**Kick-off: remote-controlled tracked firefighting robot with water cannon**

A builder of fire engines wants a robot to carry in its vehicles. Refinery and tunnel brigades will drive it by radio to places too hot or unsafe for a crew, with hoses in tow. Plan for 100 a year.

**Stowage.** The bay takes 1,750 mm length, 1,100 mm width and 1,450 mm height, with the cannon in any position. The tail lift allows 450 kg.

**Water.** 40 L/s with 8 bar at the inlets; pipework tested at 12 bar. The jet should carry 50 m in still air and change to fog by remote control. It must aim from level to 80 degrees up, and 40 degrees to each side. Brigades bring 65 mm hoses with Storz 65 couplings; the robot's own couplings must sit on G2 1/2 threads, so that other types can be fitted. The cannon must stand on a DN100 PN16 flange (220 mm across, eight holes on 180 mm), so that the customer can fit another.

**Driving.** 1 m/s on the level, a 25 degree slope, a 120 mm kerb, and turns on the spot on dry concrete. It must drag its charged hoses, 40 m long, over level concrete. The bow needs a tow point for 2,500 N. A dead robot must be recoverable.

**Power.** The vehicles carry 48 V battery chargers. Full electrical load is 3.8 kW; one charge must last two hours at half of that.

**Surroundings.** Hose jets, soot, grit and radiant heat. Electrical housings to IP65. The operator needs a picture by day and night, and anyone beside the robot must be able to stop all powered motion.

**Our side.** We are a sheet-metal and machining shop. The volume pays for welding and drilling jigs and at most one simple mould, not for press or casting tools. Fitters build and service it with hand tools and a hoist.

**Design reasoning**

**What the jet and the ground demand**

1. **Recoil.** 8 bar can drive water at √(2 × 800,000 / 1,000) = 40 m/s. At 40 kg/s that is at most 1,600 N of recoil, which cannon, stand and tracks must hold.

2. **Traction at the 450 kg limit.** A 25 degree slope takes 4,414 × sin 25° = 1,870 N. A 65 mm hose holds 3.3 kg of water a metre and itself weighs about 0.4. Two of 40 m, the number that the flow will need, drag with about 1,450 N at a friction of 0.5.

**Keeping a light robot upright behind its jet**

3. **Tracks far apart, cannon low.** The track centres are 760 mm apart and the tilt axis is 851 mm high. A level jet straight abeam would give 1,600 × 0.851 = 1,360 N m. A 350 kg robot resists with 3,434 × 0.42 = 1,440 N m about the outer wheel rims, which is no real margin. Pan therefore stops at 45 degrees each way, where the side moment is 960 N m.

4. **Jet through both axes.** One elbow on each side of the tilt swivel would be simpler, but would leave the jet 63.5 + 125.5 + 63.5 = 252.5 mm off the pan axis. The recoil would then turn the cannon with 400 N m, far more than the pan drive's 70. A looped pipe brings the nozzle back over the centre line, so the recoil passes through both axes.

**Getting 40 L/s from hose to nozzle**

5. **Two inlets.** One 65 mm hose would run at 12 m/s; two run at 6. They join in a tee and a 76.1 x 3 stainless pipe. At 12 bar its hoop stress is 1.2 × 70.1 / 6 = 14 MPa.

6. **Nozzle.** Crossed vanes take out swirl. A sliding sleeve, moved 25 mm by a 500 N actuator, changes jet to fog. The baffle opens 6 mm against disc springs. About 6.2 bar should remain at the nozzle, an estimate to be tested. That gives 35 m/s, and 1,330 mm² × 35 m/s × 0.85 = 40 L/s.

**Aiming without brakes**

7. **Two like swivels.** Each has a single-start worm and a 60-tooth bronze wheel. The worm's 4.8 degree lead should hold position with the power off; under a shaking jet that is to be tested. A hand knob turns the worm if the motor fails. Four-point bearings of 75 mm bore must take the water's end thrust, 1.2 × π/4 × 75² = 5.3 kN at the 12 bar test; their rating is to be checked. Two O-rings have a drained groove between them, so a leak shows outside before it reaches the gears.

8. **Torque.** Both use 80 W motors. Pan has a 12.5:1 gearhead: 24 deg/s and 70 N m. Tilt has 30:1: 10 deg/s and 120 N m, against an estimated need of 60, to be measured. Current limits hold tilt to 168 N m, or 168 / 0.045 = 3.7 kN on the bronze teeth; whether they bear it is still to be worked out.

**Driving over kerbs and turning in place**

9. **Drives across a narrow hull.** The hull is 502 mm wide inside. Two motors set crosswise, end to end, would fill it with 2 × 250 = 500 mm and leave no room for reducers, so each 1.5 kW motor lies lengthwise on a 30:1 right-angle reducer. At 100 rpm, with twelve 58.3 mm links a turn, speed is 1.17 m/s.

10. **Pull.** 129 N m at 111 mm pitch radius gives 2,320 N from both tracks. Turning at 450 kg and friction 0.7 takes 0.7 × 4,414 × 1.03 / 4 = 796 N m, or 116 N m at each sprocket. The reducer is rated for 300 N m against the motor's 215 peak. The belt can load the outer 6207 bearing with about 6.9 kN, against a dynamic rating of about 25 kN.

11. **Sprung wheels.** Rigid axles are cheaper to make, but one stone could put half the robot's weight on one wheel. Four trailing arms a side move their wheels about 45 mm; a front bogie carries the ramp wheel and first road wheel. The arms are 6061 on bronze bushes and stainless pins.

12. **Belt tension.** A 705 N spring pushes the idler forward and has 25 mm of travel. Jack screws 1.5 mm behind the axle take the pull in reverse.

**Keeping heat and water out**

13. **Hull and cover.** The hull is welded, with 4 mm sides and a 3 mm belly of S355. Its gasketed lid clamps through steel stops, which set the foam's squeeze. A separate 1.5 mm steel cover shields it, cooled by six spray heads. A 50 x 4 beam carries the tow load to the sides: 2,500 × 502 / 4 / 1,667 = 188 MPa.

14. **Electrics.** Two 48 V, 45 Ah packs lie low and forward. The stop button opens the track contactor and two relays, the cannon's and the camera's. Without the last, the camera could still turn, with 0.8 N m; it costs the operator the picture until the button is reset. A 24 V socket releases the brakes, so a dead robot can be towed by its stern eyes. The camera stands on a pedestal behind the cannon, and a light bar fills the nose.

15. **Leads.** The cannon's motors and switches plug into a box on the pan housing. One 12 mm harness, looped for the full pan, runs from there through the deck to the lid. Cover leads unplug at the lid.

**Making 100 a year**

- Hull, cover, skirts, plates: laser-cut, bent where needed, welded. Threads are tapped in jigs.
- Pins, shafts, hubs, wheels, threaded pipe ends: turned.
- Arms and bogies: plasma-cut and milled. Swivel housings: milled from block.
- Swivel spigots: ground after welding, because welding would distort the bearing seats.
- Nozzle adapter, stream shaper, body, sleeve and baffle: turned from 6061 and hard anodised, with room left in the threads for the coat.
- Nozzle bumper: the one compression mould.
- Bought: tracks, dampers, motors, reducers, bearings, worm wheels, batteries, drivers, relays, radios, camera, lamps, warning sign, pipe bends and hose couplings.

**Order of assembly and service**

1. Weld and coat hull, carrier plates with their pins, lid and cover.
2. Bolt on the carriers; fit reducers, shafts and motors.
3. Slide on arms, dampers, rollers and idlers; close with the outer plates.
4. Fit the sprockets. Strap up the end arms, draw back the idlers, lift on the tracks and set the jack screws. Add the skirts.
5. Fit batteries and electrics, then the lid with its front hatch, and the light bar.
6. Fit the feed pipe, rear hatch, cover posts, cannon and nozzle.
7. Slide the two cover sections together round the riser; add the hose couplings.

The front hatch passes the batteries. The rear hatch slides out from under the feed pipe once one cover post is removed.

**Check against the brief**

- Length, width, height: met; 1,550, 960 and 1,298 mm, the last with the nozzle at 89 degrees.
- Mass: estimated at 350 to 390 kg; to be weighed.
- 40 L/s at 8 bar, 50 m throw, fog: to be tested.
- 12 bar: met in plain pipe, at most 1.2 × 108.3 / 6 = 22 MPa in the stand tube against a yield of about 210; its branch opening is to be worked out, joints and seals to be tested.
- Aim: met up to 89 degrees, and 45 each side. Level is missed: recoil lifts a full jet from the -1 degree limit to about 1.5, so the lower tilt bolts must move one hole.
- Hose couplings, their threads and cannon flange: met, but the cover's 104 mm opening must be widened for cannons with a 114.3 mm neck.
- 1 m/s: met, 1.17.
- 25 degree slope: to be tested; at 450 kg it takes 1,870 N plus the belt's own losses, against 2,320 rated.
- Turning on the spot: to be tested; 116 N m plus the belt's own losses, against 129 rated and 215 peak.
- Hose drag: met on rated pull, 2,320 N; friction to be tested.
- 120 mm kerb: to be tested. The ramp wheel's centre is 176 mm high, so the belt meets the edge on an upward slope.
- Tow point: 188 MPa in the beam, which S355 bears; bow plate and welds to be tested.
- Recovery: brake release and stern eyes provided; to be tested.
- Full load: 2 × 36 A × 48 V + 14.5 A × 24 V + 3 A × 12 V = 3.84 kW, about 3.9 with the converters' losses; the buyer must be asked to allow it.
- Two hours at half load: met on paper with new packs, 4,320 Wh for 3,800; with cold or aged packs to be tested.
- 48 V charging: through a 30 A socket; the buyer must say whether the vehicles' chargers suit LiFePO4 packs.
- IP65, grit and soot in the running gear, radiant heat and night picture: to be tested.
- Radio: fitted; range in tunnels to be tested, a stop on lost signal to be worked out.
- Stop: one button cuts tracks, cannon and camera, but is 1.4 m from anyone beside the bow; a second must be added at the nose.
- Tooling: met in our shop, one mould; track makers must be asked whether the 58.3 mm pitch needs another.
- Hand tools and hoist: met for tracks, batteries and cannon. For pressed bearings, a kit of drawing-in screws and pullers worked by spanner takes the place of a bench press. The 6207's tightest press, 0.039 mm, gives about 9.5 MPa, so each takes 0.15 × 9.5 × π × 72 × 17 = 5,500 N. A sprocket shaft carries two into its housing at once, and an M12 screw gives their 11,000 N at 0.2 × 0.012 × 11,000 = 26 N m; to be tried on the largest bearings, as the outer one is pushed through its balls.

**Weak spots still open**

- Holding a level jet needs a ground friction of 1,600 / 3,434 = 0.47; on wet steel or oil the robot may slide, and crush someone behind it. There the jet must start at 45 degrees up, which needs only 1,131 / (3,434 + 1,131) = 0.25, and come down only as far as the tracks hold. A sign on the tail, above the hose couplings, says so, and tells people to keep out from behind the robot while water flows; the manual must say the same. Words don't hold the robot: an anchor line from the bow's tow point to something fixed ahead, or a lock on low jets, must be worked out.
- The recoil pitches the sprung robot by an estimated 2.5 degrees.
- The belt goes slightly slack in reverse.
- The skirts clear the ground by only 54 mm.
- Protection against overpressure is missed: there is no relief valve, so the pump must limit the pressure. One must be added at the inlet tee, to open above 8 bar and hold the pipework below 12; its size has to be worked out from the pumps' flow.

I have not yet drawn the relief valve, the second stop button, the moved tilt bolts, the wider cover opening or the anchor line or jet lock into the model that follows, and they hold up its release.

design.py (build123d, millimetres) builds the pieces and their assembly, and ends with product, the parts list, where each made piece names the folder of its shop programs. Part 1 of 5:

FILE: design.py
"""Tracked firefighting robot with a 40 L/s electric water monitor. The nose points to -y; +x is the robot's left."""
import functools
import math

from build123d import *


SIDES = (1, -1)  # left, right
PITCH = {3: 0.5, 4: 0.7, 5: 0.8, 6: 1.0, 8: 1.25, 10: 1.5, 12: 1.75, 16: 2.0}  # ISO metric coarse
CORE = {3: 2.5, 4: 3.3, 5: 4.2, 6: 5.0, 8: 6.8, 10: 8.5, 12: 10.2, 16: 14.0}  # tap drills
CLEAR = {3: 3.4, 4: 4.5, 5: 5.5, 6: 6.6, 8: 9.0, 10: 11.0, 12: 13.0, 16: 18.0}

# Hull
HULL_X, HULL_T, BELLY_T = 255, 4, 3
BOW_Y, STERN_Y, FLOOR_Z, RIM_Z = -670, 750, 180, 412
HULL_LINE = [(BOW_Y, RIM_Z), (BOW_Y, 280), (-578, FLOOR_Z), (660, FLOOR_Z), (STERN_Y, 240), (STERN_Y, RIM_Z)]
RIM_T, RIM_W = 8, 30
RIM_X = HULL_X - RIM_W / 2
FOAM_T, FOAM_SET, LID_T, STOP_D, STOP_HOLE = 3, 2, 2, 14, 13.5  # the screws clamp through steel stops, captive in the foam, which is squeezed by a third
LID_Z = RIM_Z + RIM_T + FOAM_SET
LID_TOP = LID_Z + LID_T
HATCH_SIZE, HATCH_RIM, HATCH_T, HATCH_FRAME_T = (440, 390), 22, 3, 6
HATCHES_Y = (159, -440)  # over board, fuses and drivers; over the batteries
HATCH_Z, HATCH_PITCH = LID_TOP + FOAM_SET, [(side - HATCH_RIM) / 3 for side in HATCH_SIZE]
HATCH_HOLES = [((i - 1.5) * HATCH_PITCH[0], (j - 1.5) * HATCH_PITCH[1]) for i in range(4) for j in range(4) if {i, j} & {0, 3}]
HATCH_SCREWS = [(x, middle + y) for middle in HATCHES_Y for x, y in HATCH_HOLES]
BOSS_D, BOSS_H, BOSS_X = 20, 12, 200
TRAY_Z = FLOOR_Z + BELLY_T + BOSS_H
TOW_W, TOW_L, TOW_Z, TOW_BORE, TOW_DEPTH, TOW_PIN_Y, GUSSET_T = 40, 80, 330, 20, 50, -730, 4
ALARM_AT, BOW_GLAND_AT = (-168, 352), (-108, 326)  # x, z on the bow
ISOLATOR_AT, CHARGE_AT, RELEASE_AT, VENT_AT = (55, 365), (45, 290), (-45, 290), (-190, 388)  # x, z on the stern, all but the vent between the hoses
TOW_EYE_AT, TOW_EYE_D, TOW_EYE_R = (776, 305), 20, 22  # y, z on each side, for a recovery shackle

# Running gear: x from the robot's middle, places as (y, z)
TRACK_X, TRACK_W, BELT_T, TREAD_H, LINKS = 380, 160, 14, 10, 57
LUG_H, LUG_IN, LUG_OUT, SINK = 24, 44, 68, 1  # the wheels press into the rubber
ROAD_R, RAMP_R, IDLER_R, ROLLER_R, SPROCKET_R = 65, 47.5, 95, 45, 104
LUG_TIP, LUG_FLANK = 8, 0.5  # along the belt; flanks of 1 in 2 roll into the sprocket's gaps
DISC_IN, DISC_OUT = 26, 42
ROAD_Z, ROAD_PITCH = TREAD_H + BELT_T + ROAD_R - SINK, 257  # rear four stations
ROAD_WHEELS = [(-412 + k * ROAD_PITCH, ROAD_Z) for k in range(5)]
RAMP_WHEEL, IDLER, SPROCKET = (-507, 176), (-545, 318), (672, 302)
ROLLERS, ROLLER_EAR = [(-135, 366), (228, 364)], 11  # the belt lies on the rollers, and its lugs pass 9 over the plate's ears and the nuts
BOGIE_PIVOT, BOGIE_LEAN = (-461, 232), -35
ARM_WHEEL, ARM_EYE, ARM_TOP, ARM_SWING = (120, -101), (85, -32), (35, 130), 15  # from the pivot
ARM_W, ARM_WEB, ARM_BOSS_R, ARM_HUB_R, ARM_EYE_R = 40, 14, 18, 22, 12
BUSH = (18, 24, 18, 30, 3)  # bore, outside, length, flange, its thickness
EYE_BUSH, LEAD_IN = (10, 12, 12), 0.5  # bore, outside, length; the chamfer of milled seats
# The robot stands as it rides: each road wheel carries about 380 N, part-way into its travel, and the belt's 450 N pull on the bogie and the last arm.
# In reverse the drive's pull passes round the bogie, which gives 3.5 degrees at the rated 1,160 N and 7 at the peak.
DAMPER_KINDS = {  # arms, degrees of droop, N/mm, preload at full droop, spring wire
    "Bogie damper": ((0,), 2, 260, 200, 9),
    "Damper": ((1, 2, 3), 6, 65, 100, 6.5),
    "Rear damper": ((4,), 5, 130, 100, 8),
}
CARRIER_T, OUTER_T, OUTER_X = 8, 6, 426
CARRIER_X = HULL_X + CARRIER_T
PLATE_LOW, PLATE_HIGH, PLATE_FRONT, PLATE_REAR = 243, 353, -596, 566
PIN_D, PIN_SEAT, PIN_END, PIN_SPIGOT = 25, BUSH[0], 450, 16
PIN_RELIEF, ROLLER_PIN_D = OUTER_X + 2 - CARRIER_X, 20
EYE_W = ARM_W + 2 * BUSH[4]
CARRIER_SCREWS = [(-370, 268), (-300, 335), (-190, 330), (-60, 265), (70, 330), (200, 265), (330, 330), (470, 265)]
PLATE_WINDOWS = [(-115, 298, 60), (150, 298, 60), (382, 312, 56)]  # y, z, diameter
# Sprung idler: its 25 mm forward take up the 41 mm of belt that the arms free at full bump. The jack screws stand just behind it and take the pull in reverse;
# run back, they give room to fit the track.
TAKE_UP, BACK_GAP, FITTING_ROOM, SLIDE_PLAY = 25, 1.5, 12, 0.4
SLIDER_W, SLIDER_T, GUIDE_Z = 52, 15, 21
SHOE_BORE, SHOE_D, SHOE_FLATS, SHOE_FLANGE = 16, 30, 22, 38
PUSH_X, PUSH_D, PUSH_L, PUSH_COLLAR, PUSH_THREAD, PUSH_BUSH = 312, 25, 150, 5, 22, (25, 28, 15)
AXLE_FLATS, AXLE_FLATS_X = 22, (283, 335)
IDLER_WIRE, IDLER_SPRING_D, IDLER_COILS, IDLER_FREE, IDLER_FITTED = 5, 40, 12, 161, 104  # 12.4 N/mm: 705 N as fitted, 395 N at the end of the slot
LUG_T, LUG_Y, LUG_AXIS = 15, IDLER[0] + 45, 11
SKIRT_X, SKIRT_T, CUP_D, CUP_BORE, BEAD_D = 478, 2, 22, 14, 8
SKIRT_LINE = [(-565, 368, 42), (-469, 172, 200), (-304, 58, 200), (504, 58, 200), (801, 269, 60), (782, 361, 32)]
SKIRT_HOLES = [(555, 332), (412, 280), (103, 332), (-212, 275), (-442, 265)]
SPAR, SPAR_Y, SPAR_Z = (15, 30, 2, 3), (-420, 760), 306  # depth, height, wall, corner
SKIRT_RIB_T, SKIRT_RIB_Z, SKIRT_RIB_OFFSETS = 3, (74, 180), (18, 18, -18, -18)  # beside each trailing arm's pivot
PRESS, SLIP, DRAW = 0.02, 0.02, 0.3  # N7 and H7 bearing seats; a journal ends short, so that its nut clamps the inner rings and the tube between them
B7001, B6002, B6204, B6207, B61815 = (12, 28, 8), (15, 32, 9), (20, 47, 14), (35, 72, 17), (75, 95, 10)  # bore, outside, width

# Track drive
TEETH, RING_T, RING_X, RING_PILOT, RING_PCD = 12, 10, 51, 56, 78
GAP_W, GAP_ROOT_R, GAP_KNEE_R, GAP_PLAY = 31, 12, 10, 1.5
HOUSING_IN, HOUSING_OUT, HOUSING_D, HOUSING_FLANGE, HOUSING_FLANGE_T, HOUSING_PCD = 205, 303, 88, 140, 12, 118
HOUSING_RING, RABBET, BONDED_SEAL = (132, 2.5), 1.9, (8.7, 14, 1)  # the flange bears on the hull itself; its O-ring lies in a rabbet round the rim
INNER_BEARING_X, OUTER_BEARING_X, SHAFT_IN, SHAFT_OUT, HUB_X = 212, 272, 120, 440, 305
SEAL_SLEEVE_X, SEAL_SLEEVE_D, SHAFT_RING = OUTER_BEARING_X + B6207[2], 45, (35, 2)
BORE_CLIP, BORE_CLIP_T, END_FLOAT = (63, 75), 2.5, 0.3  # DIN 472 for a 72 bore: inside, groove
BORE_CLIP_X = INNER_BEARING_X - END_FLOAT - BORE_CLIP_T
DRIVE_KEY, DRIVE_KEYS_X = (10, 8, 70, 5), (165, 385)  # DIN 6885 width, height, length, depth in the shaft
REDUCER_X, REDUCER_BOX, REDUCER_FLANGE, MOTOR_D, MOTOR_L, DRIVE_RATIO = 160, 120, 136, 110, 250, 30
MOTOR_PATTERN, HUB_FLANGE_T, END_THREAD = 92, 14, 26
GUIDE_IN, GUIDE_R, HUB_FLANGE_R = 33, SPROCKET_R - 2, 48

# Cover: the inner faces of the sheet
COVER_T, DECK_TOP = 1.5, 583
DECK_Z = DECK_TOP - COVER_T
DECK_X, DECK_FRONT, WALL_X, WALL_TOP, WALL_LOW = 378, -341, 416, 533, 452
BEVEL_END, WALL_FRONT, WALL_REAR, SEAM_Y, SEAM_GAP = -474, -666, 585, -121, 1
NOSE_X, NOSE_Y, NOSE_TOP, NOSE_LOW = 255, -748.5, 481, 360
TAIL_X, TAIL_Y = 255, 754
SIGN_SIZE, SIGN_Z = (400, 44, 1), 552  # on the tail, clear above the hose couplings
LIGHT_OPENING, LIGHT_Z = (358, 91), 418.5
HOOD_SCREWS_Y, HOOD_FEET_Y, BRACKET_T = (-496, -613), (BOW_Y + RIM_W / 2, -452), 3
POSTS = [(s * RIM_X, y) for y in (-290, 20) for s in SIDES]
SPRAYS = [(-204, -230), (-204, 82), (-307, 640), (307, 640), (204, -230), (204, 82)]  # the last two end the front and the rear line
GROMMET_AT, GROMMET_D, HARNESS_D, RISER_GAP = (110, -80), 32, 12, 104  # with the split grommet out, the harness's plugs pass the hole
CLIPS_X, CLIP_Y, CLIP_EYE = (-225, 0, 225), -670, 4.5  # ahead of the hood brackets
AERIALS_AT, AERIAL_L = [(60, 700), (150, 700)], 190  # upright on the deck behind the pedestal
LAMP_SIZE, LAMP_SCREWS, LAMP_STUB = (88, 34, 12), 72, 5
PEDESTAL_Y, PEDESTAL_TOP, PEDESTAL_T, PEDESTAL_PLATE = 507, 997, 2, 6
PEDESTAL_LOW, PEDESTAL_HIGH = (108, 96, 30), (77, 77, 31)  # half width, half length, bevel
STOP_Z = 900  # the stop button, on the pedestal's back
BEARER_T, BEARER_H, BEARER_X, BEARERS_Y = 3, 32, 75, (-55, 55)
PEDESTAL_SCREWS = [(s * BEARER_X, y) for s in SIDES for y in BEARERS_Y]
BEARER_POSTS = [(s * RIM_X, PEDESTAL_Y + y) for y in BEARERS_Y for s in SIDES]
CAMERA_R, CAMERA_BASE, CAMERA_AXIS, CAMERA_SLOT, CAMERA_PCD, CAMERA_LOOK = 72, 32, 129, 78, 70, 18
BAR_L, BAR_H, BAR_FRONT, BAR_DEPTH, BAR_Z, LED_PITCH, EAR_T = 338, 76, -746, 70, 422, 24, 5
BAR_PIVOT_Y = BAR_FRONT + 30

# Pipework under the cover
PAN_Y, PIPE_D, PIPE_WALL, BORE, ELBOW_R = -140, 76.1, 3, 65, 63.5  # DN65 tube and short-radius elbows
SUPPORT_T, SUPPORT_L, GASKET_T, GASKET_SET = 8, 200, 3, 2.5
SUPPORT_BOLTS = [(s * RIM_X, PAN_Y + y) for s in SIDES for y in (-85, 0, 85)]
STAND_D, STAND_WALL, STAND_Z = 114.3, 3, LID_TOP + SUPPORT_T
FLANGE_D, FLANGE_T, FLANGE_PCD, FLANGE_BORE, BASE_Z = 220, 18, 180, 100, 540  # DN100 PN16 to BS 4504
STAND_TOP, STAND_IN, STAND_HOLE = BASE_Z - GASKET_SET - FLANGE_T, 12, STAND_D + 0.3  # the tube ends inside its slip-on flange, where the torch reaches it from above
FEED_Z, TAP_Y, DRAIN_Z, INLET_Y, NIPPLE_L, TEE_ARM = 476, 250, 452, 780, 80, 76
INLET_X, MANIFOLD_Y = TEE_ARM + ELBOW_R, INLET_Y - NIPPLE_L - ELBOW_R  # two 65 mm hoses: 6 m/s and 1.1 bar a length in each
STUB_FROM, FEED_FROM, FEED_TO = PAN_Y + 42, PAN_Y + 150, MANIFOLD_Y - TEE_ARM
FOOT_Y, FOOT_SCREWS_X, FOOT_HALF, FOOT_T = 712, (-192, -88, 0, 88, 192), 205, 3
G_HALF, G_QUARTER, G_HOSE, NH_HOSE, NOZZLE_THREAD = (20.955, 1.814), (13.157, 1.337), (75.2, 2.309), (78, 3.387), (72, 2)  # G1/2, G1/4, G2 1/2, 2.5 inch NH, M72 x 2
LID_SCREWS = [(s * RIM_X, y) for s in SIDES for y in (-555, -370, 110, 195, 280, 365, 650, STERN_Y - RIM_W / 2)] + [(x, BOW_Y + RIM_W / 2) for x in (-120, 0, 120)]
BRACKET_SCREWS = [(s * RIM_X, y) for s in SIDES for y in HOOD_FEET_Y] + [(x, STERN_Y - RIM_W / 2) for x in FOOT_SCREWS_X]
RIM_M6, RIM_M8 = LID_SCREWS + BRACKET_SCREWS, POSTS + BEARER_POSTS + SUPPORT_BOLTS
VALVE_GLAND, MONITOR_SOCKET = (-110, 400), (200, PAN_Y)
LID_SOCKETS = [(-200, PAN_Y), (70, 385), (110, 385), (-150, 385)]  # the covers' leads unplug here: front lamps, rear lamps, camera, stop button
AERIAL_SOCKETS = [(150, 385), (190, 385)]

# Swivel, the same for pan and tilt: z runs from the limit ring to the flange, y toward the worm
PAN_Z, TILT_X, TILT_Z, ELEVATION = 648, -80, 851, 74
SWIVEL_R, SWIVEL_FROM, SWIVEL_TO, SWIVEL_FLANGE_T, SWIVEL_PCD, SWIVEL_SCREWS = 58, 11, 101, 6, 105, 10
SWIVEL_SEAT = SWIVEL_TO + SWIVEL_FLANGE_T
SWIVEL_TOP = SWIVEL_SEAT + 2  # a neck for the weld
SPIGOT_NECK, SPIGOT_END, COLLAR_D, HUB_D, LIP_D = ELBOW_R + TILT_X, 106, 80, 84, 90
CASE_SEAL, NOSE_Z, NOSE_D = (COLLAR_D, 95, 8), 2, 99.5  # a lip seal in the housing's nose shuts the gear case
DUST_PCD, DUST_SCREWS, DRAIN_PCD = 108, 6, 92
RACES_Z, SEALS_Z, SEAL_GROOVE, SWIVEL_KEY = (17, 73), (90.5, 100.5), 4, (4, 4, 32, 2.5)  # one O-ring shuts the gear case, the other holds the water
WEEP_Z, WEEP_D, WEEP_ANGLES = 97, 3, (162, 198)  # a groove between the two drains to the open, under the tilt swivel
PILOT_RING, PILOT_RING_Z, PILOT_GROOVE = (92, 2), 88.5, (1.55, 2.7)  # keeps what weeps out of the flange's seat; depth, width
MODULE, WHEEL_TEETH, WHEEL_FACE, WORM_PD, WORM_L, BACKLASH = 1.5, 60, 16, 18, 36, 0.1
WORM_Y, WORM_Z, WORM_LEAD = (MODULE * WHEEL_TEETH + WORM_PD) / 2, 50, math.pi * MODULE
WORM_RACE_X, WORM_ENDS, WORM_FLAT = 40, (-74, 80), 5
CASE_X, CASE_Y, CASE_HALF, CASE_FLAT = 56, 76, 33, 57
GEARMOTOR_D, GEARMOTOR_L, GEARMOTOR_FLANGE = 54, 168, 22
GEARMOTOR_SCREWS = [(WORM_Y + y, WORM_Z + z) for y in (-16, 16) for z in (-27.5, 27.5)]
BOX_SCREWS_Z, PLUGS_Z, PLUG_ANGLE = (WORM_Z - 25, WORM_Z + 25), (36, 66), -35
CASE_THREAD, HOLDER_THREAD, BOX_THREAD, DOG_THREAD = 10.5, 5.5, 9, 14  # depths
BOX_SIZE, PORT_PITCH, PORT_COLLAR, TRUNK_Y, PLUG_L, TRUNK_PLUG_L = (110, 60, 38), 26, 3, 38, 36, 48
BOX_PORTS = [((k // 2 - 1.5) * PORT_PITCH, 19 + k % 2 * PORT_PITCH) for k in range(7)]
LIMIT_D, LIMIT_T, LIMIT_PCD, LIMIT_HOLES = 148, 5, 134, 36
LIMIT_BOLTS = ((-150, -30), (0, -120))  # degrees round the pan and the tilt ring; a switch trips some 4 degrees before the bolt is under it
DOG_ANGLE, DOG_SPACER = 70, (8.4, 14, 8)  # a screw under the worm case meets a bolt in the ring 5 degrees past each switch
STOP_BOLTS = [[a + 90 + DOG_ANGLE for a in angles] for angles in LIMIT_BOLTS]
UNDER_BEND = ((4, 5, 6), (2, 3, 4))  # flange screws that the bend overhangs: hexagon heads, for a spanner
PAN_RANGE, ELEVATIONS = (-45, 45), (-1, 89)
SENSOR_X, SENSOR_Y, SENSOR_FACE, SENSOR_L, HOLDER_Z, HOLDER_SCREWS_Z = 13.5, -71, 5.5, 50, (18, 26, 60), (40, 52)  # 1.5 over the bolts' heads, set by two nuts
LEG_Z = PAN_Z + SWIVEL_TOP + ELBOW_R
TILT_Y = PAN_Y - math.sqrt((2 * ELBOW_R) ** 2 - (TILT_Z - LEG_Z) ** 2)
LOOP_X = TILT_X - SWIVEL_TOP

# Nozzle: heights along the jet from the tilt axis
ADAPTER_Z, SHAPER_Z, BODY_Z, MOUTH_Z, SLEEVE_Z, BUMPER_Z, CROWN_Z, SLEEVE_TOP = 68, 139, 185, 398, 254, 340, 389, 412
OUTLET_TOP, ADAPTER_LEAD, SPIGOT_L, SEAL_T, SEAL_SET = 98, 9, 20, 3, 2.5
ADAPTER_LUGS, SHAPER_LUGS, BODY_LUGS = (44, 51, 42), (42, 49, 25), (41, 47, 42)  # ring radius, lug radius, length
LUG_W, BARREL_D, BOWL_R, CROWN_R, FOG_TEETH, RIBS, STROKE = 16, 76, 59, 73, 24, 12, 25
SPIDER_T, STEM_D, BAFFLE_Z, BAFFLE_TOP, BAFFLE_D, NOZZLE_TOP = 12, 16, 386, 436, 68, 447
# Of 8 bar at the couplings, 40 L/s leave about 6.2 at the nozzle. The baffle lifts from 2 bar; at that flow the water pushes it with 1,500 N,
# which holds it on its stop against the springs' 1,320 N, and the orifice has 1,330 mm2
BAFFLE_GAP, BAFFLE_LIFT, CUP_Z, CUP_ID, STACK = 1.5, 6, 404, 51, (25.4, 50, 25)
GUIDE_D, GUIDE_TOP, STEM_RING, STEM_RING_Z, KNOB_D, KNOB_FLATS = 14, 427, (10, 2.5), 396, 25, 22
GUIDE_RING, GUIDE_RINGS_Z, SLEEVE_BORE = (73.3, 76.3, 9.7), (281, 365), 76.4  # the sleeve slides on two PTFE rings
VANE_T, VANE_X, VANE_Z, VANE_EAR, JOINT_GAP = 1.5, 11, (110, 186), 3, 0.3  # the threads clamp vanes and spider before their shoulders meet
TIE_ANGLE, TIE_OUT = 35, PIPE_D / 2 + 3
SPIDER_Z, SPIDER_D, NOZZLE_LEAD, NOZZLE_RELIEF, NOZZLE_RING = BODY_Z + SPIGOT_L, 69.5, 4, 3.4, (69, 2.5)
ACTUATOR_X, ACTUATOR_Z, ACTUATOR_MOTOR, ROD_EYE_Z, SHELF_T = 96, 238, (4, -28), 374, 4
SHELF_SCREWS, SHELF_BOLTS_Z, SLEEVE_FLAT, LINK_SCREWS = [(ACTUATOR_X - 2, 2), (ACTUATOR_X + 4, -24)], (221,), 57, [(-6, 324), (6, 324)]
SHELF_SCREW_Y, SHELF_THREAD, LINK_THREAD = 5, 8, 11

# Electrics in the hull
BATTERY_SIZE, BATTERIES_Y, BATTERY_FEET, BATTERY_SOCKET = (336, 235, 205), (-422, -180), (181, 97), 14  # two packs of 21 kg, which pass the front hatch
TRAY_SIZE, TRAY_Y, TRAY_T, TRAY_FEET = (430, 370), 145, 5, 165
BATTERY_HOLES = [(s * BATTERY_FEET[0], e * BATTERY_FEET[1]) for s in SIDES for e in (-1, 1)]
BATTERY_SCREWS = [(x, middle + y) for middle in BATTERIES_Y for x, y in BATTERY_HOLES]
TRAY_SCREWS = [(s * BOSS_X, TRAY_Y + e * TRAY_FEET) for s in SIDES for e in (-1, 1)]
BOSSES = BATTERY_SCREWS + TRAY_SCREWS
UNIT_Z, FOOT_PLATE = TRAY_Z + TRAY_T, 3
UNITS = {  # size, places on the tray
    "Track driver": ((110, 130, 48), [(125, 250), (-125, 250)]),
    "Contactor": ((52, 60, 66), [(0, 275)]),
    "Fuse block": ((76, 76, 34), [(0, 170)]),
    "Monitor driver": ((80, 100, 38), [(145, 105)]),
    "Monitor relay": ((40, 56, 40), [(68, 125)]),
    "Camera relay": ((40, 56, 40), [(-95, 10)]),
    "Converter 24 V": ((74, 100, 36), [(-145, 105)]),
    "Converter 12 V": ((50, 74, 32), [(-68, 125)]),
    "Data radio": ((50, 52, 22), [(150, 2)]),
    "Video radio": ((50, 52, 26), [(-150, 2)]),
}
BOARD_SIZE, BOARD_AT, BOARD_T, STANDOFF_L = (130, 96), (0, 22), 1.6, 10
BOARD_HOLES = [(x * (BOARD_SIZE[0] / 2 - 5), y * (BOARD_SIZE[1] / 2 - 5)) for x in (-1, 1) for y in (-1, 1)]
BOARD_PLUGS = {  # keyed headers along the board's long edges
    "supply": (-47, 32), "lamps": (-28, 32), "valve": (-10, 32), "alarm": (6, 32), "stop": (22, 32), "radio": (43, 32),
    "right driver": (-44, -32), "left driver": (-20, -32), "monitor": (4, -32), "camera": (28, -32),
}


def turn(point, angle):
    c, s = math.cos(math.radians(angle)), math.sin(math.radians(angle))
    return (point[0] * c - point[1] * s, point[0] * s + point[1] * c)


def plus(a, b):
    return tuple(u + v for u, v in zip(a, b))


def minus(a, b):
    return tuple(u - v for u, v in zip(a, b))


def damper_travel(angle):
    """How much shorter a damper is with its arm raised by this angle."""
    return math.dist(ARM_TOP, ARM_EYE) - math.dist(ARM_TOP, turn(ARM_EYE, angle))


def ring_of(diameter, count, start=0):
    return [turn((diameter / 2, 0), start + 360 * k / count) for k in range(count)]


PIVOTS = [BOGIE_PIVOT] + [minus(w, ARM_WHEEL) for w in ROAD_WHEELS[1:]]
LEANS = [BOGIE_LEAN, 0, 0, 0, 0]
DAMPER_TOPS = [plus(p, turn(ARM_TOP, a)) for p, a in zip(PIVOTS, LEANS)]
DAMPER_EYES = [plus(p, turn(ARM_EYE, a)) for p, a in zip(PIVOTS, LEANS)]
DAMPER_L = math.dist(ARM_TOP, ARM_EYE)
DAMPER_STROKE, DAMPER_SAGS = damper_travel(ARM_SWING), {name: -damper_travel(-kind[1]) for name, kind in DAMPER_KINDS.items()}
SPRING_FROM, SPRING_TO = 26, DAMPER_L - 48
WHEELS = [RAMP_WHEEL, *ROAD_WHEELS]
BOGIE_HUBS = [minus(RAMP_WHEEL, BOGIE_PIVOT), minus(ROAD_WHEELS[0], BOGIE_PIVOT)]
UNIT_SCREWS = [(x, y + e * (size[1] / 2 + 6)) for size, places in UNITS.values() for x, y in places for e in (-1, 1)]
RING_BOLTS, HOUSING_BOLTS, CAMERA_BOLTS = ring_of(RING_PCD, 6, 30), ring_of(HOUSING_PCD, 6), ring_of(CAMERA_PCD, 4, 45)
UP, DOWN = (Align.CENTER, Align.CENTER, Align.MIN), (Align.CENTER, Align.CENTER, Align.MAX)


# ---------------------------------------------------------------- sketches and features that many pieces share

def outline(points, plane=Plane.XY, corner=fillet):
    """A closed sketch; a third number rounds (or bevels) that corner."""
    area = sum(a[0] * b[1] - a[1] * b[0] for a, b in zip(points, [*points[1:], points[0]]))
    with BuildSketch(plane) as sketch:
        Polygon(*[p[:2] for p in points][:: 1 if area > 0 else -1], align=None)
        for p in points:
            if len(p) > 2 and p[2]:
                corner(sketch.vertices().sort_by_distance((p[0], p[1], 0))[0], p[2])
    return sketch.sketch


def half(points):
    """Half section (radius, height, chamfer) of a round piece."""
    return outline(points, Plane.XZ, chamfer)


def strip(path, t, radius, plane):
    """Section of a bent sheet: the path runs along one face, and the metal lies to its left."""
    ways = [(Vector(b) - Vector(a)).normalized() for a, b in zip(path, path[1:])]
    near, far = [], []
    for p, u, v in zip(path, [ways[0], *ways], [*ways, ways[-1]]):
        bend = u.cross(v).Z
        q = Vector(p) + Vector(-u.Y - v.Y, u.X + v.X) * (t / (1 + u.dot(v)))
        near.append((*p, 0 if abs(bend) < 1e-6 else radius + t * (bend > 0)))
        far.append((q.X, q.Y, 0 if abs(bend) < 1e-6 else radius + t * (bend < 0)))
    return outline(near + far[::-1], plane)


def wrap(circles, grow=0.0):
    """The lines and arcs of a band laid anticlockwise round circles ((x, y), radius)."""
    ends = []
    for (a, r), (b, q) in zip(circles, [*circles[1:], circles[0]]):
        normal = math.degrees(math.atan2(b[1] - a[1], b[0] - a[0]) - math.acos((r - q) / math.dist(a, b)))
        ends.append((plus(a, turn((r + grow, 0), normal)), plus(b, turn((q + grow, 0), normal)), normal))
    edges = []
    for (start, end, normal), (after, _, onward), (centre, r) in zip(ends, [*ends[1:], ends[0]], [*circles[1:], circles[0]]):
        middle = plus(centre, turn((r + grow, 0), normal + (onward - normal) % 360 / 2))
        edges += [Edge.make_line(start, end), Edge.make_three_point_arc(end, middle, after)]
    return edges


def folded(facets, t, radius, flush=False):
    """Plates and bends of a sheet folded round facets (its inner face); facets that share an edge get a bend, and end with it if flush."""
    facets = [[Vector(p) for p in f] for f in facets]
    middle = sum((p for f in facets for p in f), Vector()) / sum(map(len, facets))
    normals = [(f[1] - f[0]).cross(f[2] - f[0]).normalized() for f in facets]
    normals = [n * math.copysign(1, n.dot(f[0] - middle)) for f, n in zip(facets, normals)]
    trimmed, solids = [list(f) for f in facets], []
    for i, j in ((i, j) for j in range(len(facets)) for i in range(j)):
        shared = [p for p in facets[i] if any((p - q).length < 1e-6 for q in facets[j])]
        if len(shared) < 2:
            continue
        angle, along = normals[i].get_angle(normals[j]), normals[i].cross(normals[j]).normalized()
        back, spans = radius * math.tan(math.radians(angle / 2)), []
        for k in (i, j):
            f, moved = facets[k], []
            for m in (m for m, p in enumerate(f) if any((p - q).length < 1e-6 for q in shared)):
                edge = max((f[m - 1] - f[m], f[(m + 1) % len(f)] - f[m]), key=lambda e: e.cross(along).length)
                trimmed[k][m] += edge * (back / edge.cross(along).length)
                moved.append((trimmed[k][m] - shared[0]).dot(along))
            spans.append(sorted(moved))
        low, high = max(s[0] for s in spans), min(s[1] for s in spans)
        for k, m in ((k, m) for k in (i, j) for m, p in enumerate(facets[k]) if flush and any((p - q).length < 1e-6 for q in shared)):
            height = (trimmed[k][m] - shared[0]).dot(along)
            trimmed[k][m] += along * (min(max(height, low), high) - height)
        axis = shared[0] - (normals[i] + normals[j]) * (radius / (1 + normals[i].dot(normals[j])))
        section = [axis + along * a + normals[i] * r for a, r in ((low, radius), (high, radius), (high, radius + t), (low, radius + t))]
        solids.append(Solid.revolve(Face(Wire.make_polygon(section)), angle, Axis(axis, along)))
    return [Solid.extrude(Face(Wire.make_polygon(f)), n * t) for f, n in zip(trimmed, normals)] + solids


def holes(plane, points, d, depth):
    """Holes that go into the plane, against its normal."""
    with Locations(*[Location(plane) * Pos(*p) for p in points]):
        Cylinder(d / 2, depth, align=DOWN, mode=Mode.SUBTRACT)


def tapped(plane, points, size, depth):
    """Blind threads, drilled two and a half pitches deeper."""
    holes(plane, points, size, depth)
    holes(plane, points, CORE[size], depth + 2.5 * PITCH[size])


def lead_in(plane, points, d):
    """Chamfers the mouths of holes that go into the plane."""
    with Locations(*[Location(plane) * Pos(*p) for p in points]):
        Cone(d / 2 - LEAD_IN, d / 2 + LEAD_IN, 2 * LEAD_IN, align=DOWN, mode=Mode.SUBTRACT)


def top(z):
    return Plane.XY.offset(z)


def facing(origin, normal, x_dir=None):
    return Plane(origin=origin, z_dir=normal, x_dir=x_dir or ((0, 1, 0) if abs(Vector(normal).normalized().X) > 0.9 else (1, 0, 0)))


def block(x0, x1, y0, y1, z0, z1, mode=Mode.ADD):
    with Locations(((x0 + x1) / 2, (y0 + y1) / 2, (z0 + z1) / 2)):
        Box(abs(x1 - x0), abs(y1 - y0), abs(z1 - z0), mode=mode)


def post(plane, points, d, length):
    with Locations(*[Location(plane) * Pos(*p) for p in points]):
        Cylinder(d / 2, length, align=UP)


def hexagon(across, z, turned=0):
    with BuildSketch(top(z)) as sketch:
        RegularPolygon(across / 2, 6, major_radius=False, rotation=turned)
    return sketch.sketch


def key_seat(key, plane):
    """DIN 6885 form A: along the plane's x."""
    with BuildSketch(plane) as sketch:
        SlotOverall(key[2], key[0])
    return sketch.sketch


def stud_end(size, shoulder, end):
    """Corners of a threaded end that starts at a shoulder, with its relief and lead-in."""
    way, root = math.copysign(1, end - shoulder), size / 2 - 0.75 * PITCH[size]
    return [(root, shoulder), (root, shoulder + way * 3), (size / 2, shoulder + way * 3), (size / 2, end, 0.75 * PITCH[size]), (0, end)]


def thread(male, size, start, end, pitch=None):
    d, p = size if isinstance(size, tuple) else (size, pitch or PITCH[size])
    point = lambda v: list(v) if isinstance(v, (tuple, list)) else [0, 0, v]
    return {"male": male, "d": d, "pitch": p, "from": point(start), "to": point(end)}


# ---------------------------------------------------------------- hull

def make_belly():
    with BuildPart() as part:
        extrude(strip(HULL_LINE, BELLY_T, 2 * BELLY_T, Plane.YZ), HULL_X - HULL_T, both=True)
        bow, stern = Plane.XZ.offset(-BOW_Y), Plane.XZ.offset(BELLY_T - STERN_Y)
        holes(bow, [ALARM_AT], 16.5, BELLY_T)
        holes(bow, [BOW_GLAND_AT], 20.5, BELLY_T)
        holes(stern, [ISOLATOR_AT, CHARGE_AT, RELEASE_AT], 22.5, BELLY_T)
        holes(stern, [VENT_AT], 16.5, BELLY_T)
    return part.part


def make_hull_side():
    (y, z), r = TOW_EYE_AT, TOW_EYE_R
    side = [(*p, 3 * BELLY_T * (p[1] < RIM_Z)) for p in HULL_LINE]
    ear = [(STERN_Y, z - 2 * r, 8), (y + r, z - r + 4, r - 2), (y + r, z + r - 4, r - 2), (STERN_Y, z + 2 * r, 8)]
    with BuildPart() as part:
        extrude(outline(side[:-1] + ear + side[-1:]), HULL_T)
        holes(top(HULL_T), [TOW_EYE_AT], TOW_EYE_D, HULL_T)
        holes(top(HULL_T), CARRIER_SCREWS + [plus(SPROCKET, p) for p in HOUSING_BOLTS], CLEAR[8], HULL_T)
        holes(top(HULL_T), [SPROCKET], HOUSING_D + 0.5, HULL_T)
    return part.part


def lid_outline(inset, radius):
    return outline([(x * (HULL_X - inset), y, radius) for x, y in ((-1, BOW_Y + inset), (1, BOW_Y + inset), (1, STERN_Y - inset), (-1, STERN_Y - inset))])


def make_rim():
    with BuildPart() as part:
        extrude(lid_outline(0, 2), RIM_T)
        extrude(lid_outline(RIM_W, 15), RIM_T, mode=Mode.SUBTRACT)
        holes(top(RIM_T), RIM_M6, 6, RIM_T)
        holes(top(RIM_T), RIM_M8, 8, RIM_T)
    return part.part


def make_lid_gasket():
    with BuildPart() as part:
        extrude(lid_outline(0, 4), FOAM_T)
        extrude(lid_outline(RIM_W, 15), FOAM_T, mode=Mode.SUBTRACT)
        holes(top(FOAM_T), RIM_M6 + RIM_M8, STOP_HOLE, FOAM_T)
    return part.part


def hatch_outline(inset, middles=(0,)):
    with BuildSketch() as sketch:
        with Locations(*[(0, y) for y in middles]):
            RectangleRounded(HATCH_SIZE[0] - 2 * inset, HATCH_SIZE[1] - 2 * inset, 10)
    return sketch.sketch


def hatch_plate(t, hole, frame):
    with BuildPart() as part:
        extrude(hatch_outline(0), t)
        if frame:
            extrude(hatch_outline(HATCH_RIM), t, mode=Mode.SUBTRACT)
        holes(top(t), HATCH_HOLES, hole, t)
    return part.part


def make_hatch_frame():
    return hatch_plate(HATCH_FRAME_T, 6, frame=True)


def make_hatch_gasket():
    return hatch_plate(FOAM_T, STOP_HOLE, frame=True)


def make_hatch():
    return hatch_plate(HATCH_T, CLEAR[6], frame=False)


def make_lid():
    with BuildPart() as part:
        extrude(lid_outline(0, 4), LID_T)
        extrude(hatch_outline(HATCH_RIM, HATCHES_Y), LID_T, mode=Mode.SUBTRACT)
        holes(top(LID_T), RIM_M6 + HATCH_SCREWS, CLEAR[6], LID_T)
        holes(top(LID_T), RIM_M8, CLEAR[8], LID_T)
        holes(top(LID_T), [VALVE_GLAND, *LID_SOCKETS], 20.5, LID_T)
        holes(top(LID_T), [MONITOR_SOCKET], 25.5, LID_T)
        holes(top(LID_T), AERIAL_SOCKETS, 16.5, LID_T)
    return part.part


def make_floor_boss():
    with BuildPart() as part:
        revolve(half([(4, 0), (BOSS_D / 2, 0), (BOSS_D / 2, BOSS_H, 0.5), (4, BOSS_H)]))
    return part.part


def make_tow_socket():  # its bolt is screwed down into the groove of a 20 mm hitch pin
    with BuildPart() as part:
        Box(TOW_W, TOW_W, TOW_L, align=UP)
        holes(top(TOW_L), [(0, 0)], TOW_BORE, TOW_DEPTH)
        holes(facing((0, TOW_W / 2, BOW_Y - TOW_PIN_Y), (0, 1, 0)), [(0, 0)], 10, TOW_W / 2)
    return part.part


def make_tow_gusset():
    with BuildPart() as part:
        extrude(outline([(-110, 0), (-110, -8), (-TOW_W / 2, 4 - TOW_L, 4), (TOW_W / 2, 4 - TOW_L, 4), (110, -8), (110, 0)]), GUSSET_T)
        for s in SIDES:
            extrude(outline([(s * 26, -10, 3), (s * 82, -10, 3), (s * 26, -52, 3)]), GUSSET_T, mode=Mode.SUBTRACT)
        holes(top(GUSSET_T), [(0, TOW_PIN_Y - BOW_Y)], CLEAR[10], GUSSET_T)
    return part.part


def make_bow_beam():  # takes the tow load to the hull's sides
    x = HULL_X - HULL_T
    with BuildPart() as part:
        extrude(outline([(-x, 0), (x, 0), (x, 50), (-x, 50)]), GUSSET_T)
    return part.part


def make_light_ear():
    with BuildPart() as part:
        extrude(outline([(BOW_Y, RIM_Z - 31), (BOW_Y, RIM_Z + 6), (BAR_PIVOT_Y + 10, BAR_Z + 22, 12), (BAR_PIVOT_Y - 20, BAR_Z + 22, 14), (BAR_PIVOT_Y - 20, BAR_Z - 22, 14)]), EAR_T)
        holes(top(EAR_T), [(BAR_PIVOT_Y, BAR_Z)], CLEAR[8], EAR_T)
    return part.part


def make_tray():  # the drivers' heat sink
    with BuildPart() as part:
        with BuildSketch():
            with Locations((0, TRAY_Y)):
                RectangleRounded(*TRAY_SIZE, 8)
        extrude(amount=TRAY_T)
        holes(top(TRAY_T), TRAY_SCREWS, CLEAR[8], TRAY_T)
        holes(top(TRAY_T), UNIT_SCREWS, 4, TRAY_T)
        holes(top(TRAY_T), [plus(BOARD_AT, p) for p in BOARD_HOLES], 3, TRAY_T)
    return part.part


def make_controller_board():
    with BuildPart() as part:
        with BuildSketch():
            Rectangle(*BOARD_SIZE)
            with Locations(*BOARD_HOLES):
                Circle(1.6, mode=Mode.SUBTRACT)
        extrude(amount=BOARD_T)
    return part.part


# ---------------------------------------------------------------- running gear

def side_plate_outline():
    """A beam with an ear down to each pivot and up to each roller."""
    y, z = BOGIE_PIVOT
    low = [(PLATE_FRONT, IDLER[1] - 36, 16), (y - 70, IDLER[1] - 36, 20), (y - 14, z - 20, 14), (y + 18, z - 20, 14), (y + 50, PLATE_LOW, 20)]
    for y, z in PIVOTS[1:]:
        low += [(y - 50, PLATE_LOW, 20), (y - 16, z - 20, 14), (y + 16, z - 20, 14), (y + 50, PLATE_LOW, 20)]
    high = [p for y, z in ROLLERS[::-1] for p in ((y + 42, PLATE_HIGH, 15), (y + 11, z + ROLLER_EAR, 12), (y - 11, z + ROLLER_EAR, 12), (y - 42, PLATE_HIGH, 15))]
    return outline(low[:-1] + [(PLATE_REAR, 290, 20), (PLATE_REAR, PLATE_HIGH, 10)] + high + [(PLATE_FRONT, PLATE_HIGH, 16)])


SLOT_Y, SLOT_TRAVEL = IDLER[0] + (FITTING_ROOM - TAKE_UP) / 2, FITTING_ROOM + TAKE_UP


def take_up_slots(guides=()):
    """The way of the idler's shoe, and of the slider's guide screws."""
    with BuildSketch() as sketch:
        with Locations((SLOT_Y, IDLER[1])):
            RectangleRounded(SLOT_TRAVEL + SHOE_D, SHOE_FLATS + SLIDE_PLAY, 3)
        for z in guides:
            with Locations((SLOT_Y, IDLER[1] + z)):
                SlotCenterToCenter(SLOT_TRAVEL, 7)
    return sketch.sketch


def make_carrier_plate():
    with BuildPart() as part:
        extrude(side_plate_outline(), CARRIER_T)
        holes(top(CARRIER_T), PIVOTS + DAMPER_TOPS, PIN_SPIGOT + 0.2, CARRIER_T)
        holes(top(CARRIER_T), ROLLERS, 10.2, CARRIER_T)
        holes(top(CARRIER_T), CARRIER_SCREWS, 8, CARRIER_T)
        for y, z, d in PLATE_WINDOWS:
            holes(top(CARRIER_T), [(y, z)], d, CARRIER_T)
        extrude(take_up_slots(), CARRIER_T, mode=Mode.SUBTRACT)
    return part.part


def make_outer_plate():
    with BuildPart() as part:
        extrude(side_plate_outline(), OUTER_T)
        holes(top(OUTER_T), PIVOTS + DAMPER_TOPS + ROLLERS, 12.4, OUTER_T)
        holes(top(OUTER_T), SKIRT_HOLES, 6, OUTER_T)
        for y, z, d in PLATE_WINDOWS:
            holes(top(OUTER_T), [(y, z)], d, OUTER_T)
        extrude(take_up_slots([-GUIDE_Z, GUIDE_Z]), OUTER_T, mode=Mode.SUBTRACT)
    return part.part


def cross_pin(d, spigot, shoulder, step, journal):
    """Welded into the carrier plate at z = 0; its journal lies between a shoulder and a step, and M12 draws the outer plate on."""
    shoulder, step, end = shoulder - CARRIER_X, step - CARRIER_X, PIN_END - CARRIER_X
    with BuildPart() as part:
        revolve(half([(0, 1 - CARRIER_T), (spigot / 2, 1 - CARRIER_T, 0.5), (spigot / 2, 0), (d / 2, 0), (d / 2, shoulder, 0.5), (journal / 2, shoulder),
                      (journal / 2, step, 0.5), (6, step), (6, PIN_RELIEF), *stud_end(12, PIN_RELIEF, end)]))
    return part.part


def make_cross_pin():  # drawn stainless bar, as bushes and damper eyes run wet
    return cross_pin(PIN_D, PIN_SPIGOT, TRACK_X - EYE_W / 2 - 0.1, TRACK_X + EYE_W / 2 + 0.1, PIN_SEAT - 0.05)


ROLLER_SHIM, ROLLER_FACE = 3, 39
ROLLER_HALF = OUTER_X - TRACK_X - ROLLER_SHIM


def make_roller_pin():
    return cross_pin(ROLLER_PIN_D, 10, TRACK_X - ROLLER_HALF, OUTER_X - DRAW, B6002[0])


SLEEVE_L = OUTER_X - TRACK_X - EYE_W / 2 - 0.1


def make_pin_sleeve():
    with BuildPart() as part:
        revolve(half([(6.1, 0, 0.5), (12, 0, 0.5), (12, SLEEVE_L, 0.5), (6.1, SLEEVE_L, 0.5)]))
    return part.part


def arm_circles(hubs, eye):
    return [((0, 0), ARM_BOSS_R), *[(h, ARM_HUB_R) for h in hubs], (eye, ARM_EYE_R)]


ARM_CIRCLES = arm_circles([ARM_WHEEL], ARM_EYE)
BOGIE_CIRCLES = arm_circles(BOGIE_HUBS, turn(ARM_EYE, BOGIE_LEAN))
HUB_WAIST = 26


def swing_arm(circles):
    """A web with a bushed boss at the pivot, a hub for each pair of wheels and an eye for the damper."""
    hubs, eye = [c for c, _ in circles[1:-1]], circles[-1][0]
    with BuildPart() as part:
        extrude(Face(Wire(wrap(circles))), ARM_WEB / 2, both=True)
        for centre, r in circles[:-1]:
            post(top(-ARM_W / 2), [centre], 2 * r - 2, ARM_W)
        holes(top(ARM_W / 2), [(0, 0)], BUSH[1], ARM_W)
        holes(top(ARM_W / 2), hubs, HUB_WAIST, ARM_W)
        for z in (ARM_W / 2, B6002[2] - ARM_W / 2):
            holes(top(z), hubs, B6002[1] - PRESS, B6002[2])
        holes(top(ARM_W / 2), [eye], EYE_BUSH[1], ARM_W)
        for face in (Plane.XY, Plane(origin=(0, 0, 0), x_dir=(1, 0, 0), z_dir=(0, 0, -1))):
            seen = lambda points: [(x, y * face.z_dir.Z) for x, y in points]
            lead_in(face.offset(ARM_W / 2), [(0, 0)], BUSH[1])
            lead_in(face.offset(ARM_W / 2), seen(hubs), B6002[1] - PRESS)
            lead_in(face.offset(ARM_WEB / 2), seen([eye]), EYE_BUSH[1])
    return part.part


def make_trailing_arm():
    return swing_arm(ARM_CIRCLES)


def make_bogie():
    return swing_arm(BOGIE_CIRCLES)


AXLE_SHOULDER, AXLE_END, WHEEL_NUT = ARM_W / 2 - DRAW, 63, 46

def make_wheel_axle():
    with BuildPart() as part:
        end = [(B6002[0] / 2, AXLE_SHOULDER, 0.5), (5.98, AXLE_SHOULDER), (5.98, WHEEL_NUT - 4), *stud_end(12, WHEEL_NUT - 4, AXLE_END)]
        revolve(half(end + [(p[0], -p[1], *p[2:]) for p in end[::-1]]))
    return part.part


ROAD_HOLES, RAMP_HOLES, IDLER_HOLES, GUIDE_HOLES = [(ring_of(circle, 6, 30), d) for circle, d in ((84, 28), (66, 16), (126, 42), (136, 30))]  # places, diameter


def wheel_disc(radius, lightening):
    with BuildPart() as part:
        revolve(half([(6, ARM_W / 2, 0.5), (10, ARM_W / 2), (10, DISC_IN), (radius, DISC_IN, 1.5), (radius, DISC_OUT, 1.5), (19, DISC_OUT),
                      (19, DISC_OUT + 10, 1), (15, DISC_OUT + 10, 0.5), (15, WHEEL_NUT), (6, WHEEL_NUT)]))
        holes(top(DISC_OUT), lightening[0], lightening[1], DISC_OUT - DISC_IN)
    return part.part


def make_road_wheel():
    return wheel_disc(ROAD_R, ROAD_HOLES)


def make_ramp_wheel():
    return wheel_disc(RAMP_R, RAMP_HOLES)


def make_carrier_roller():
    seat, r = ROLLER_HALF - B6002[2], (B6002[1] - PRESS) / 2
    with BuildPart() as part:
        end = [(HUB_WAIST / 2, seat), (r, seat), (r, ROLLER_HALF, 0.5), (22, ROLLER_HALF, 1), (22, ROLLER_FACE), (ROLLER_R, ROLLER_FACE, 2), (ROLLER_R, 6, 1), (ROLLER_R - 8, 6)]
        revolve(half(end + [(p[0], -p[1], *p[2:]) for p in end[::-1]]))
    return part.part


# Between the inner rings of each pair of bearings: bore, outside, length
WHEEL_TUBE, ROLLER_TUBE, IDLER_TUBE = (16, 20, ARM_W - 2 * B6002[2]), (16, 20, 2 * (ROLLER_HALF - B6002[2])), (21, 25, 2 * (DISC_OUT - B6204[2]))


def distance_tube(bore, outside, length):
    with BuildPart() as part:
        Cylinder(outside / 2, length)
        Cylinder(bore / 2, length, mode=Mode.SUBTRACT)
    return part.part


def make_wheel_tube():
    return distance_tube(*WHEEL_TUBE)


def make_roller_tube():
    return distance_tube(*ROLLER_TUBE)


def make_idler_tube():
    return distance_tube(*IDLER_TUBE)


IDLER_SEAT = 60


def make_idler_hub():
    seat, r = DISC_OUT - B6204[2], (B6204[1] - PRESS) / 2
    with BuildPart() as part:
        end = [(20, seat), (r, seat), (r, DISC_OUT, 0.5), (IDLER_SEAT / 2 - 0.03, DISC_OUT, 0.8), (IDLER_SEAT / 2 - 0.03, DISC_IN), (33, DISC_IN)]
        revolve(half(end + [(p[0], -p[1], *p[2:]) for p in end[::-1]]))
    return part.part


def make_idler_disc():
    with BuildPart() as part:
        revolve(half([(IDLER_SEAT / 2, DISC_IN, 0.8), (IDLER_R, DISC_IN, 1.5), (IDLER_R, DISC_OUT, 1.5), (IDLER_SEAT / 2, DISC_OUT, 0.8)]))
        holes(top(DISC_OUT), IDLER_HOLES[0], IDLER_HOLES[1], DISC_OUT - DISC_IN)
    return part.part


SLIDER_X = OUTER_X + OUTER_T
SLIDER_FACE, SHOE_T = SLIDER_X + SLIDE_PLAY + SLIDER_T, OUTER_X - TRACK_X - DISC_OUT
SHOE_TONGUE = OUTER_T + SLIDE_PLAY
IDLER_END, IDLER_RELIEF, IDLER_AXLE_D = SLIDER_X + SLIDER_T + 21, SLIDER_X + SLIDER_T - 4, 28


def make_idler_axle():  # the inner shoe is pressed on; the nut clamps slider, outer shoe and the bearings' inner rings
    x = lambda at: at - CARRIER_X
    relief, shoulder, step, tight, free = x(IDLER_RELIEF), SLIDE_PLAY + SHOE_T, x(TRACK_X + DISC_OUT - DRAW), SHOE_BORE / 2 + PRESS, SHOE_BORE / 2 - SLIP
    with BuildPart() as part:
        revolve(half([(0, -OUTER_T), (tight, -OUTER_T, 0.5), (tight, shoulder), (IDLER_AXLE_D / 2, shoulder), (IDLER_AXLE_D / 2, x(TRACK_X - DISC_OUT), 0.5), (B6204[0] / 2, x(TRACK_X - DISC_OUT)),
                      (B6204[0] / 2, step, 0.5), (free, step), (free, relief), *stud_end(16, relief, x(IDLER_END))]))
        for s in SIDES:  # seats of the push rod and its screw
            block(s * AXLE_FLATS / 2, s * IDLER_AXLE_D, -IDLER_AXLE_D, IDLER_AXLE_D, *map(x, AXLE_FLATS_X), Mode.SUBTRACT)
        holes(Plane.YZ.offset(AXLE_FLATS / 2), [(0, x(PUSH_X))], CLEAR[10], AXLE_FLATS)
    return part.part


SHOE_SECTION = [(SHOE_BORE / 2, -SHOE_T, 0.5), (IDLER_AXLE_D / 2, -SHOE_T), (IDLER_AXLE_D / 2, 1 - SHOE_T), (SHOE_FLANGE / 2, 1 - SHOE_T), (SHOE_FLANGE / 2, 0), (SHOE_D / 2, 0),
                (SHOE_D / 2, SHOE_TONGUE, 0.3), (SHOE_BORE / 2, SHOE_TONGUE, 0.5)]


def make_idler_shoe():  # its flats slide in the plate's slot, its flange on the plate's face
    with BuildPart() as part:
        revolve(half(SHOE_SECTION))
        for s in SIDES:
            block(-SHOE_D, SHOE_D, s * SHOE_FLATS / 2, s * SHOE_D, 0, SHOE_TONGUE, Mode.SUBTRACT)
    return part.part


def make_push_rod():  # the spring sits on its collar; its tail runs in the spring lug and keeps the idler square
    r, pilot = PUSH_D / 2 - 0.05, IDLER_SPRING_D / 2 - IDLER_WIRE - 0.5
    with BuildPart() as part:
        revolve(half([(0, 0), (IDLER_SPRING_D / 2, 0, 0.5), (IDLER_SPRING_D / 2, PUSH_COLLAR), (pilot, PUSH_COLLAR), (pilot, 2 * PUSH_COLLAR, 1), (r, 2 * PUSH_COLLAR), (r, PUSH_L, 1), (0, PUSH_L)]))
        tapped(facing((0, 0, 0), (0, 0, -1)), [(0, 0)], 10, PUSH_THREAD)
    return part.part


def make_idler_spring():
    with BuildPart() as part:
        Cylinder(IDLER_SPRING_D / 2, IDLER_FITTED, align=UP)
        holes(top(IDLER_FITTED), [(0, 0)], IDLER_SPRING_D - 2 * IDLER_WIRE, IDLER_FITTED)
    return part.part


def make_spring_lug():  # its foot stands on the carrier plate, below the inner jack screw's way in
    foot = CARRIER_X - PUSH_X
    with BuildPart() as part:
        extrude(outline([(foot, -13), (foot, -55), (-24, -55, 20), (26, -22, 20), (26, 26, 20), (-26, 26, 20), (-26, -13, 8)]), LUG_T)
        holes(top(LUG_T), [(0, 0)], PUSH_BUSH[1], LUG_T)
        for face in (top(LUG_T), facing((0, 0, 0), (0, 0, -1))):
            lead_in(face, [(0, 0)], PUSH_BUSH[1])
    return part.part


def make_idler_slider():
    with BuildPart() as part:
        with BuildSketch():
            RectangleRounded(SLIDER_W, SLIDER_W + 6, 8)
        extrude(amount=SLIDER_T)
        holes(top(SLIDER_T), [(0, 0)], 16.4, SLIDER_T)
        holes(top(SLIDER_T), [(0, e * GUIDE_Z) for e in SIDES], 6, SLIDER_T)
    return part.part


def make_jack_lug():
    with BuildPart() as part:
        extrude(outline([(-LUG_AXIS, -14), (LUG_AXIS, -14, 6), (LUG_AXIS, 14, 6), (-LUG_AXIS, 14)]), LUG_T)
        holes(top(LUG_T), [(0, 0)], 10, LUG_T)
    return part.part


def make_skirt():
    with BuildPart() as part:
        extrude(outline(SKIRT_LINE), SKIRT_T)
        holes(top(SKIRT_T), SKIRT_HOLES, CUP_BORE, SKIRT_T)
    return part.part


BEAD_JOINT, BEAD_GAP = (100, SKIRT_LINE[2][1]), 1


def make_skirt_rim():  # a rod, bent round the sheet's edge, welded on and ground to a round rim; its ends meet at the bottom
    with BuildPart() as part:
        with BuildSketch(facing((*BEAD_JOINT, 0), (1, 0, 0))):
            Circle(BEAD_D / 2)
        sweep(path=outline(SKIRT_LINE).wire())
        with Locations(BEAD_JOINT):
            Box(BEAD_GAP, 2 * BEAD_D, 2 * BEAD_D, mode=Mode.SUBTRACT)
    return part.part


def make_skirt_spar():  # welded between the three rear cups, it carries the skirt's end past the sprocket
    depth, height, wall, corner = SPAR
    with BuildPart() as part:
        with BuildSketch():
            RectangleRounded(depth, height, corner)
            RectangleRounded(depth - 2 * wall, height - 2 * wall, corner - wall, mode=Mode.SUBTRACT)
        extrude(amount=SPAR_Y[1] - SPAR_Y[0])
    return part.part


CUP_L, CUP_FLOOR = SKIRT_X - SLIDER_X, 10


def make_skirt_cup():
    with BuildPart() as part:
        revolve(half([(CLEAR[6] / 2, 0), (CUP_D / 2, 0, 0.5), (CUP_D / 2, CUP_L), (CUP_BORE / 2, CUP_L), (CUP_BORE / 2, CUP_FLOOR), (CLEAR[6] / 2, CUP_FLOOR)]))
    return part.part


def make_skirt_rib():  # bears on an ear of the outer plate and props the skirt's lower edge
    (toe, heel), head = SKIRT_RIB_Z, SPAR_Z - SPAR[1] / 2
    with BuildPart() as part:
        extrude(outline([(0, toe), (BEAD_D, toe, 3), (CUP_L, heel, 3), (CUP_L, head, 3), (0, head)]), SKIRT_RIB_T)
    return part.part


# ---------------------------------------------------------------- track drive (heights along z are distances from the robot's middle)

HOUSING_SEAT = HULL_X + HOUSING_FLANGE_T


def make_bearing_housing():
    seat, rabbet, groove = (B6207[1] - PRESS) / 2, HOUSING_RING[0] / 2, (BORE_CLIP_X + BORE_CLIP_T + 0.15, BORE_CLIP_X)
    with BuildPart() as part:
        revolve(half([(seat, HOUSING_IN, 0.8), (HOUSING_D / 2, HOUSING_IN, 1), (HOUSING_D / 2, HULL_X), (rabbet, HULL_X), (rabbet, HULL_X + RABBET), (HOUSING_FLANGE / 2, HULL_X + RABBET, 0.5),
                      (HOUSING_FLANGE / 2, HOUSING_SEAT, 1), (HOUSING_D / 2, HOUSING_SEAT), (HOUSING_D / 2, HOUSING_OUT, 3),
                      (31, HOUSING_OUT, 0.8), (31, SEAL_SLEEVE_X), (seat, SEAL_SLEEVE_X),
                      (seat, groove[0]), (BORE_CLIP[1] / 2, groove[0]), (BORE_CLIP[1] / 2, groove[1]), (seat, groove[1])]))
        holes(top(HOUSING_SEAT), HOUSING_BOLTS, CLEAR[8], HOUSING_FLANGE_T)
    return part.part


SHAFT_RING_R, SHAFT_RING_W = B6207[0] / 2 + 0.8 * SHAFT_RING[1], 2.8


def make_seal_sleeve():  # the lip seal runs on it, and an O-ring in its mouth shuts off the hub's keyway
    bore = B6207[0] / 2 + 0.02
    with BuildPart() as part:
        revolve(half([(SHAFT_RING_R, SEAL_SLEEVE_X, 0.4), (SEAL_SLEEVE_D / 2, SEAL_SLEEVE_X, 0.3), (SEAL_SLEEVE_D / 2, HUB_X, 1), (bore, HUB_X, 0.5),
                      (bore, SEAL_SLEEVE_X + SHAFT_RING_W), (SHAFT_RING_R, SEAL_SLEEVE_X + SHAFT_RING_W)]))
    return part.part


def make_sprocket_shaft():
    r = B6207[0] / 2
    with BuildPart() as part:
        revolve(half([(0, SHAFT_IN), (r, SHAFT_IN, 1), (r, INNER_BEARING_X + B6207[2]), (22, INNER_BEARING_X + B6207[2]), (22, OUTER_BEARING_X), (r, OUTER_BEARING_X), (r, SHAFT_OUT, 1), (0, SHAFT_OUT)]))
        tapped(top(SHAFT_OUT), [(0, 0)], 12, END_THREAD)
        for x in DRIVE_KEYS_X:
            extrude(key_seat(DRIVE_KEY, facing((r - DRIVE_KEY[3], 0, x), (1, 0, 0), (0, 0, 1))), DRIVE_KEY[1], mode=Mode.SUBTRACT)
    return part.part


HUB_END, HUB_KEYWAY = TRACK_X + RING_X + RING_T, B6207[0] / 2 + 3.3
HUB_FACES = (TRACK_X - GUIDE_IN, TRACK_X + GUIDE_IN)


def make_sprocket_hub():
    a, b = HUB_FACES
    pilot, bore = RING_PILOT / 2 - 0.1, B6207[0] / 2 + 0.02
    with BuildPart() as part:
        revolve(half([(bore, HUB_X, 0.8), (pilot, HUB_X, 1), (pilot, a), (HUB_FLANGE_R, a), (HUB_FLANGE_R, a + HUB_FLANGE_T), (28, a + HUB_FLANGE_T),
                      (28, b - HUB_FLANGE_T), (HUB_FLANGE_R, b - HUB_FLANGE_T), (HUB_FLANGE_R, b), (pilot, b), (pilot, HUB_END, 0.5), (bore, HUB_END, 0.8)]))
        for z in (a + HUB_FLANGE_T, b):
            holes(top(z), RING_BOLTS, 8, HUB_FLANGE_T)
        block(0, HUB_KEYWAY, -DRIVE_KEY[0] / 2, DRIVE_KEY[0] / 2, HUB_X, HUB_END, Mode.SUBTRACT)
    return part.part


def make_guide_disc():  # runs inside a row of lugs, as the wheels do, and keeps the track on the teeth
    with BuildPart() as part:
        revolve(half([(RING_PILOT / 2, GUIDE_IN, 0.8), (GUIDE_R, GUIDE_IN, 1), (GUIDE_R, DISC_OUT, 4), (HUB_FLANGE_R, DISC_OUT), (HUB_FLANGE_R, RING_X, 0.5), (RING_PILOT / 2, RING_X, 0.8)]))
        holes(top(DISC_OUT), *GUIDE_HOLES, DISC_OUT - GUIDE_IN)
        holes(top(RING_X), RING_BOLTS, CLEAR[8], RING_X - GUIDE_IN)
    return part.part
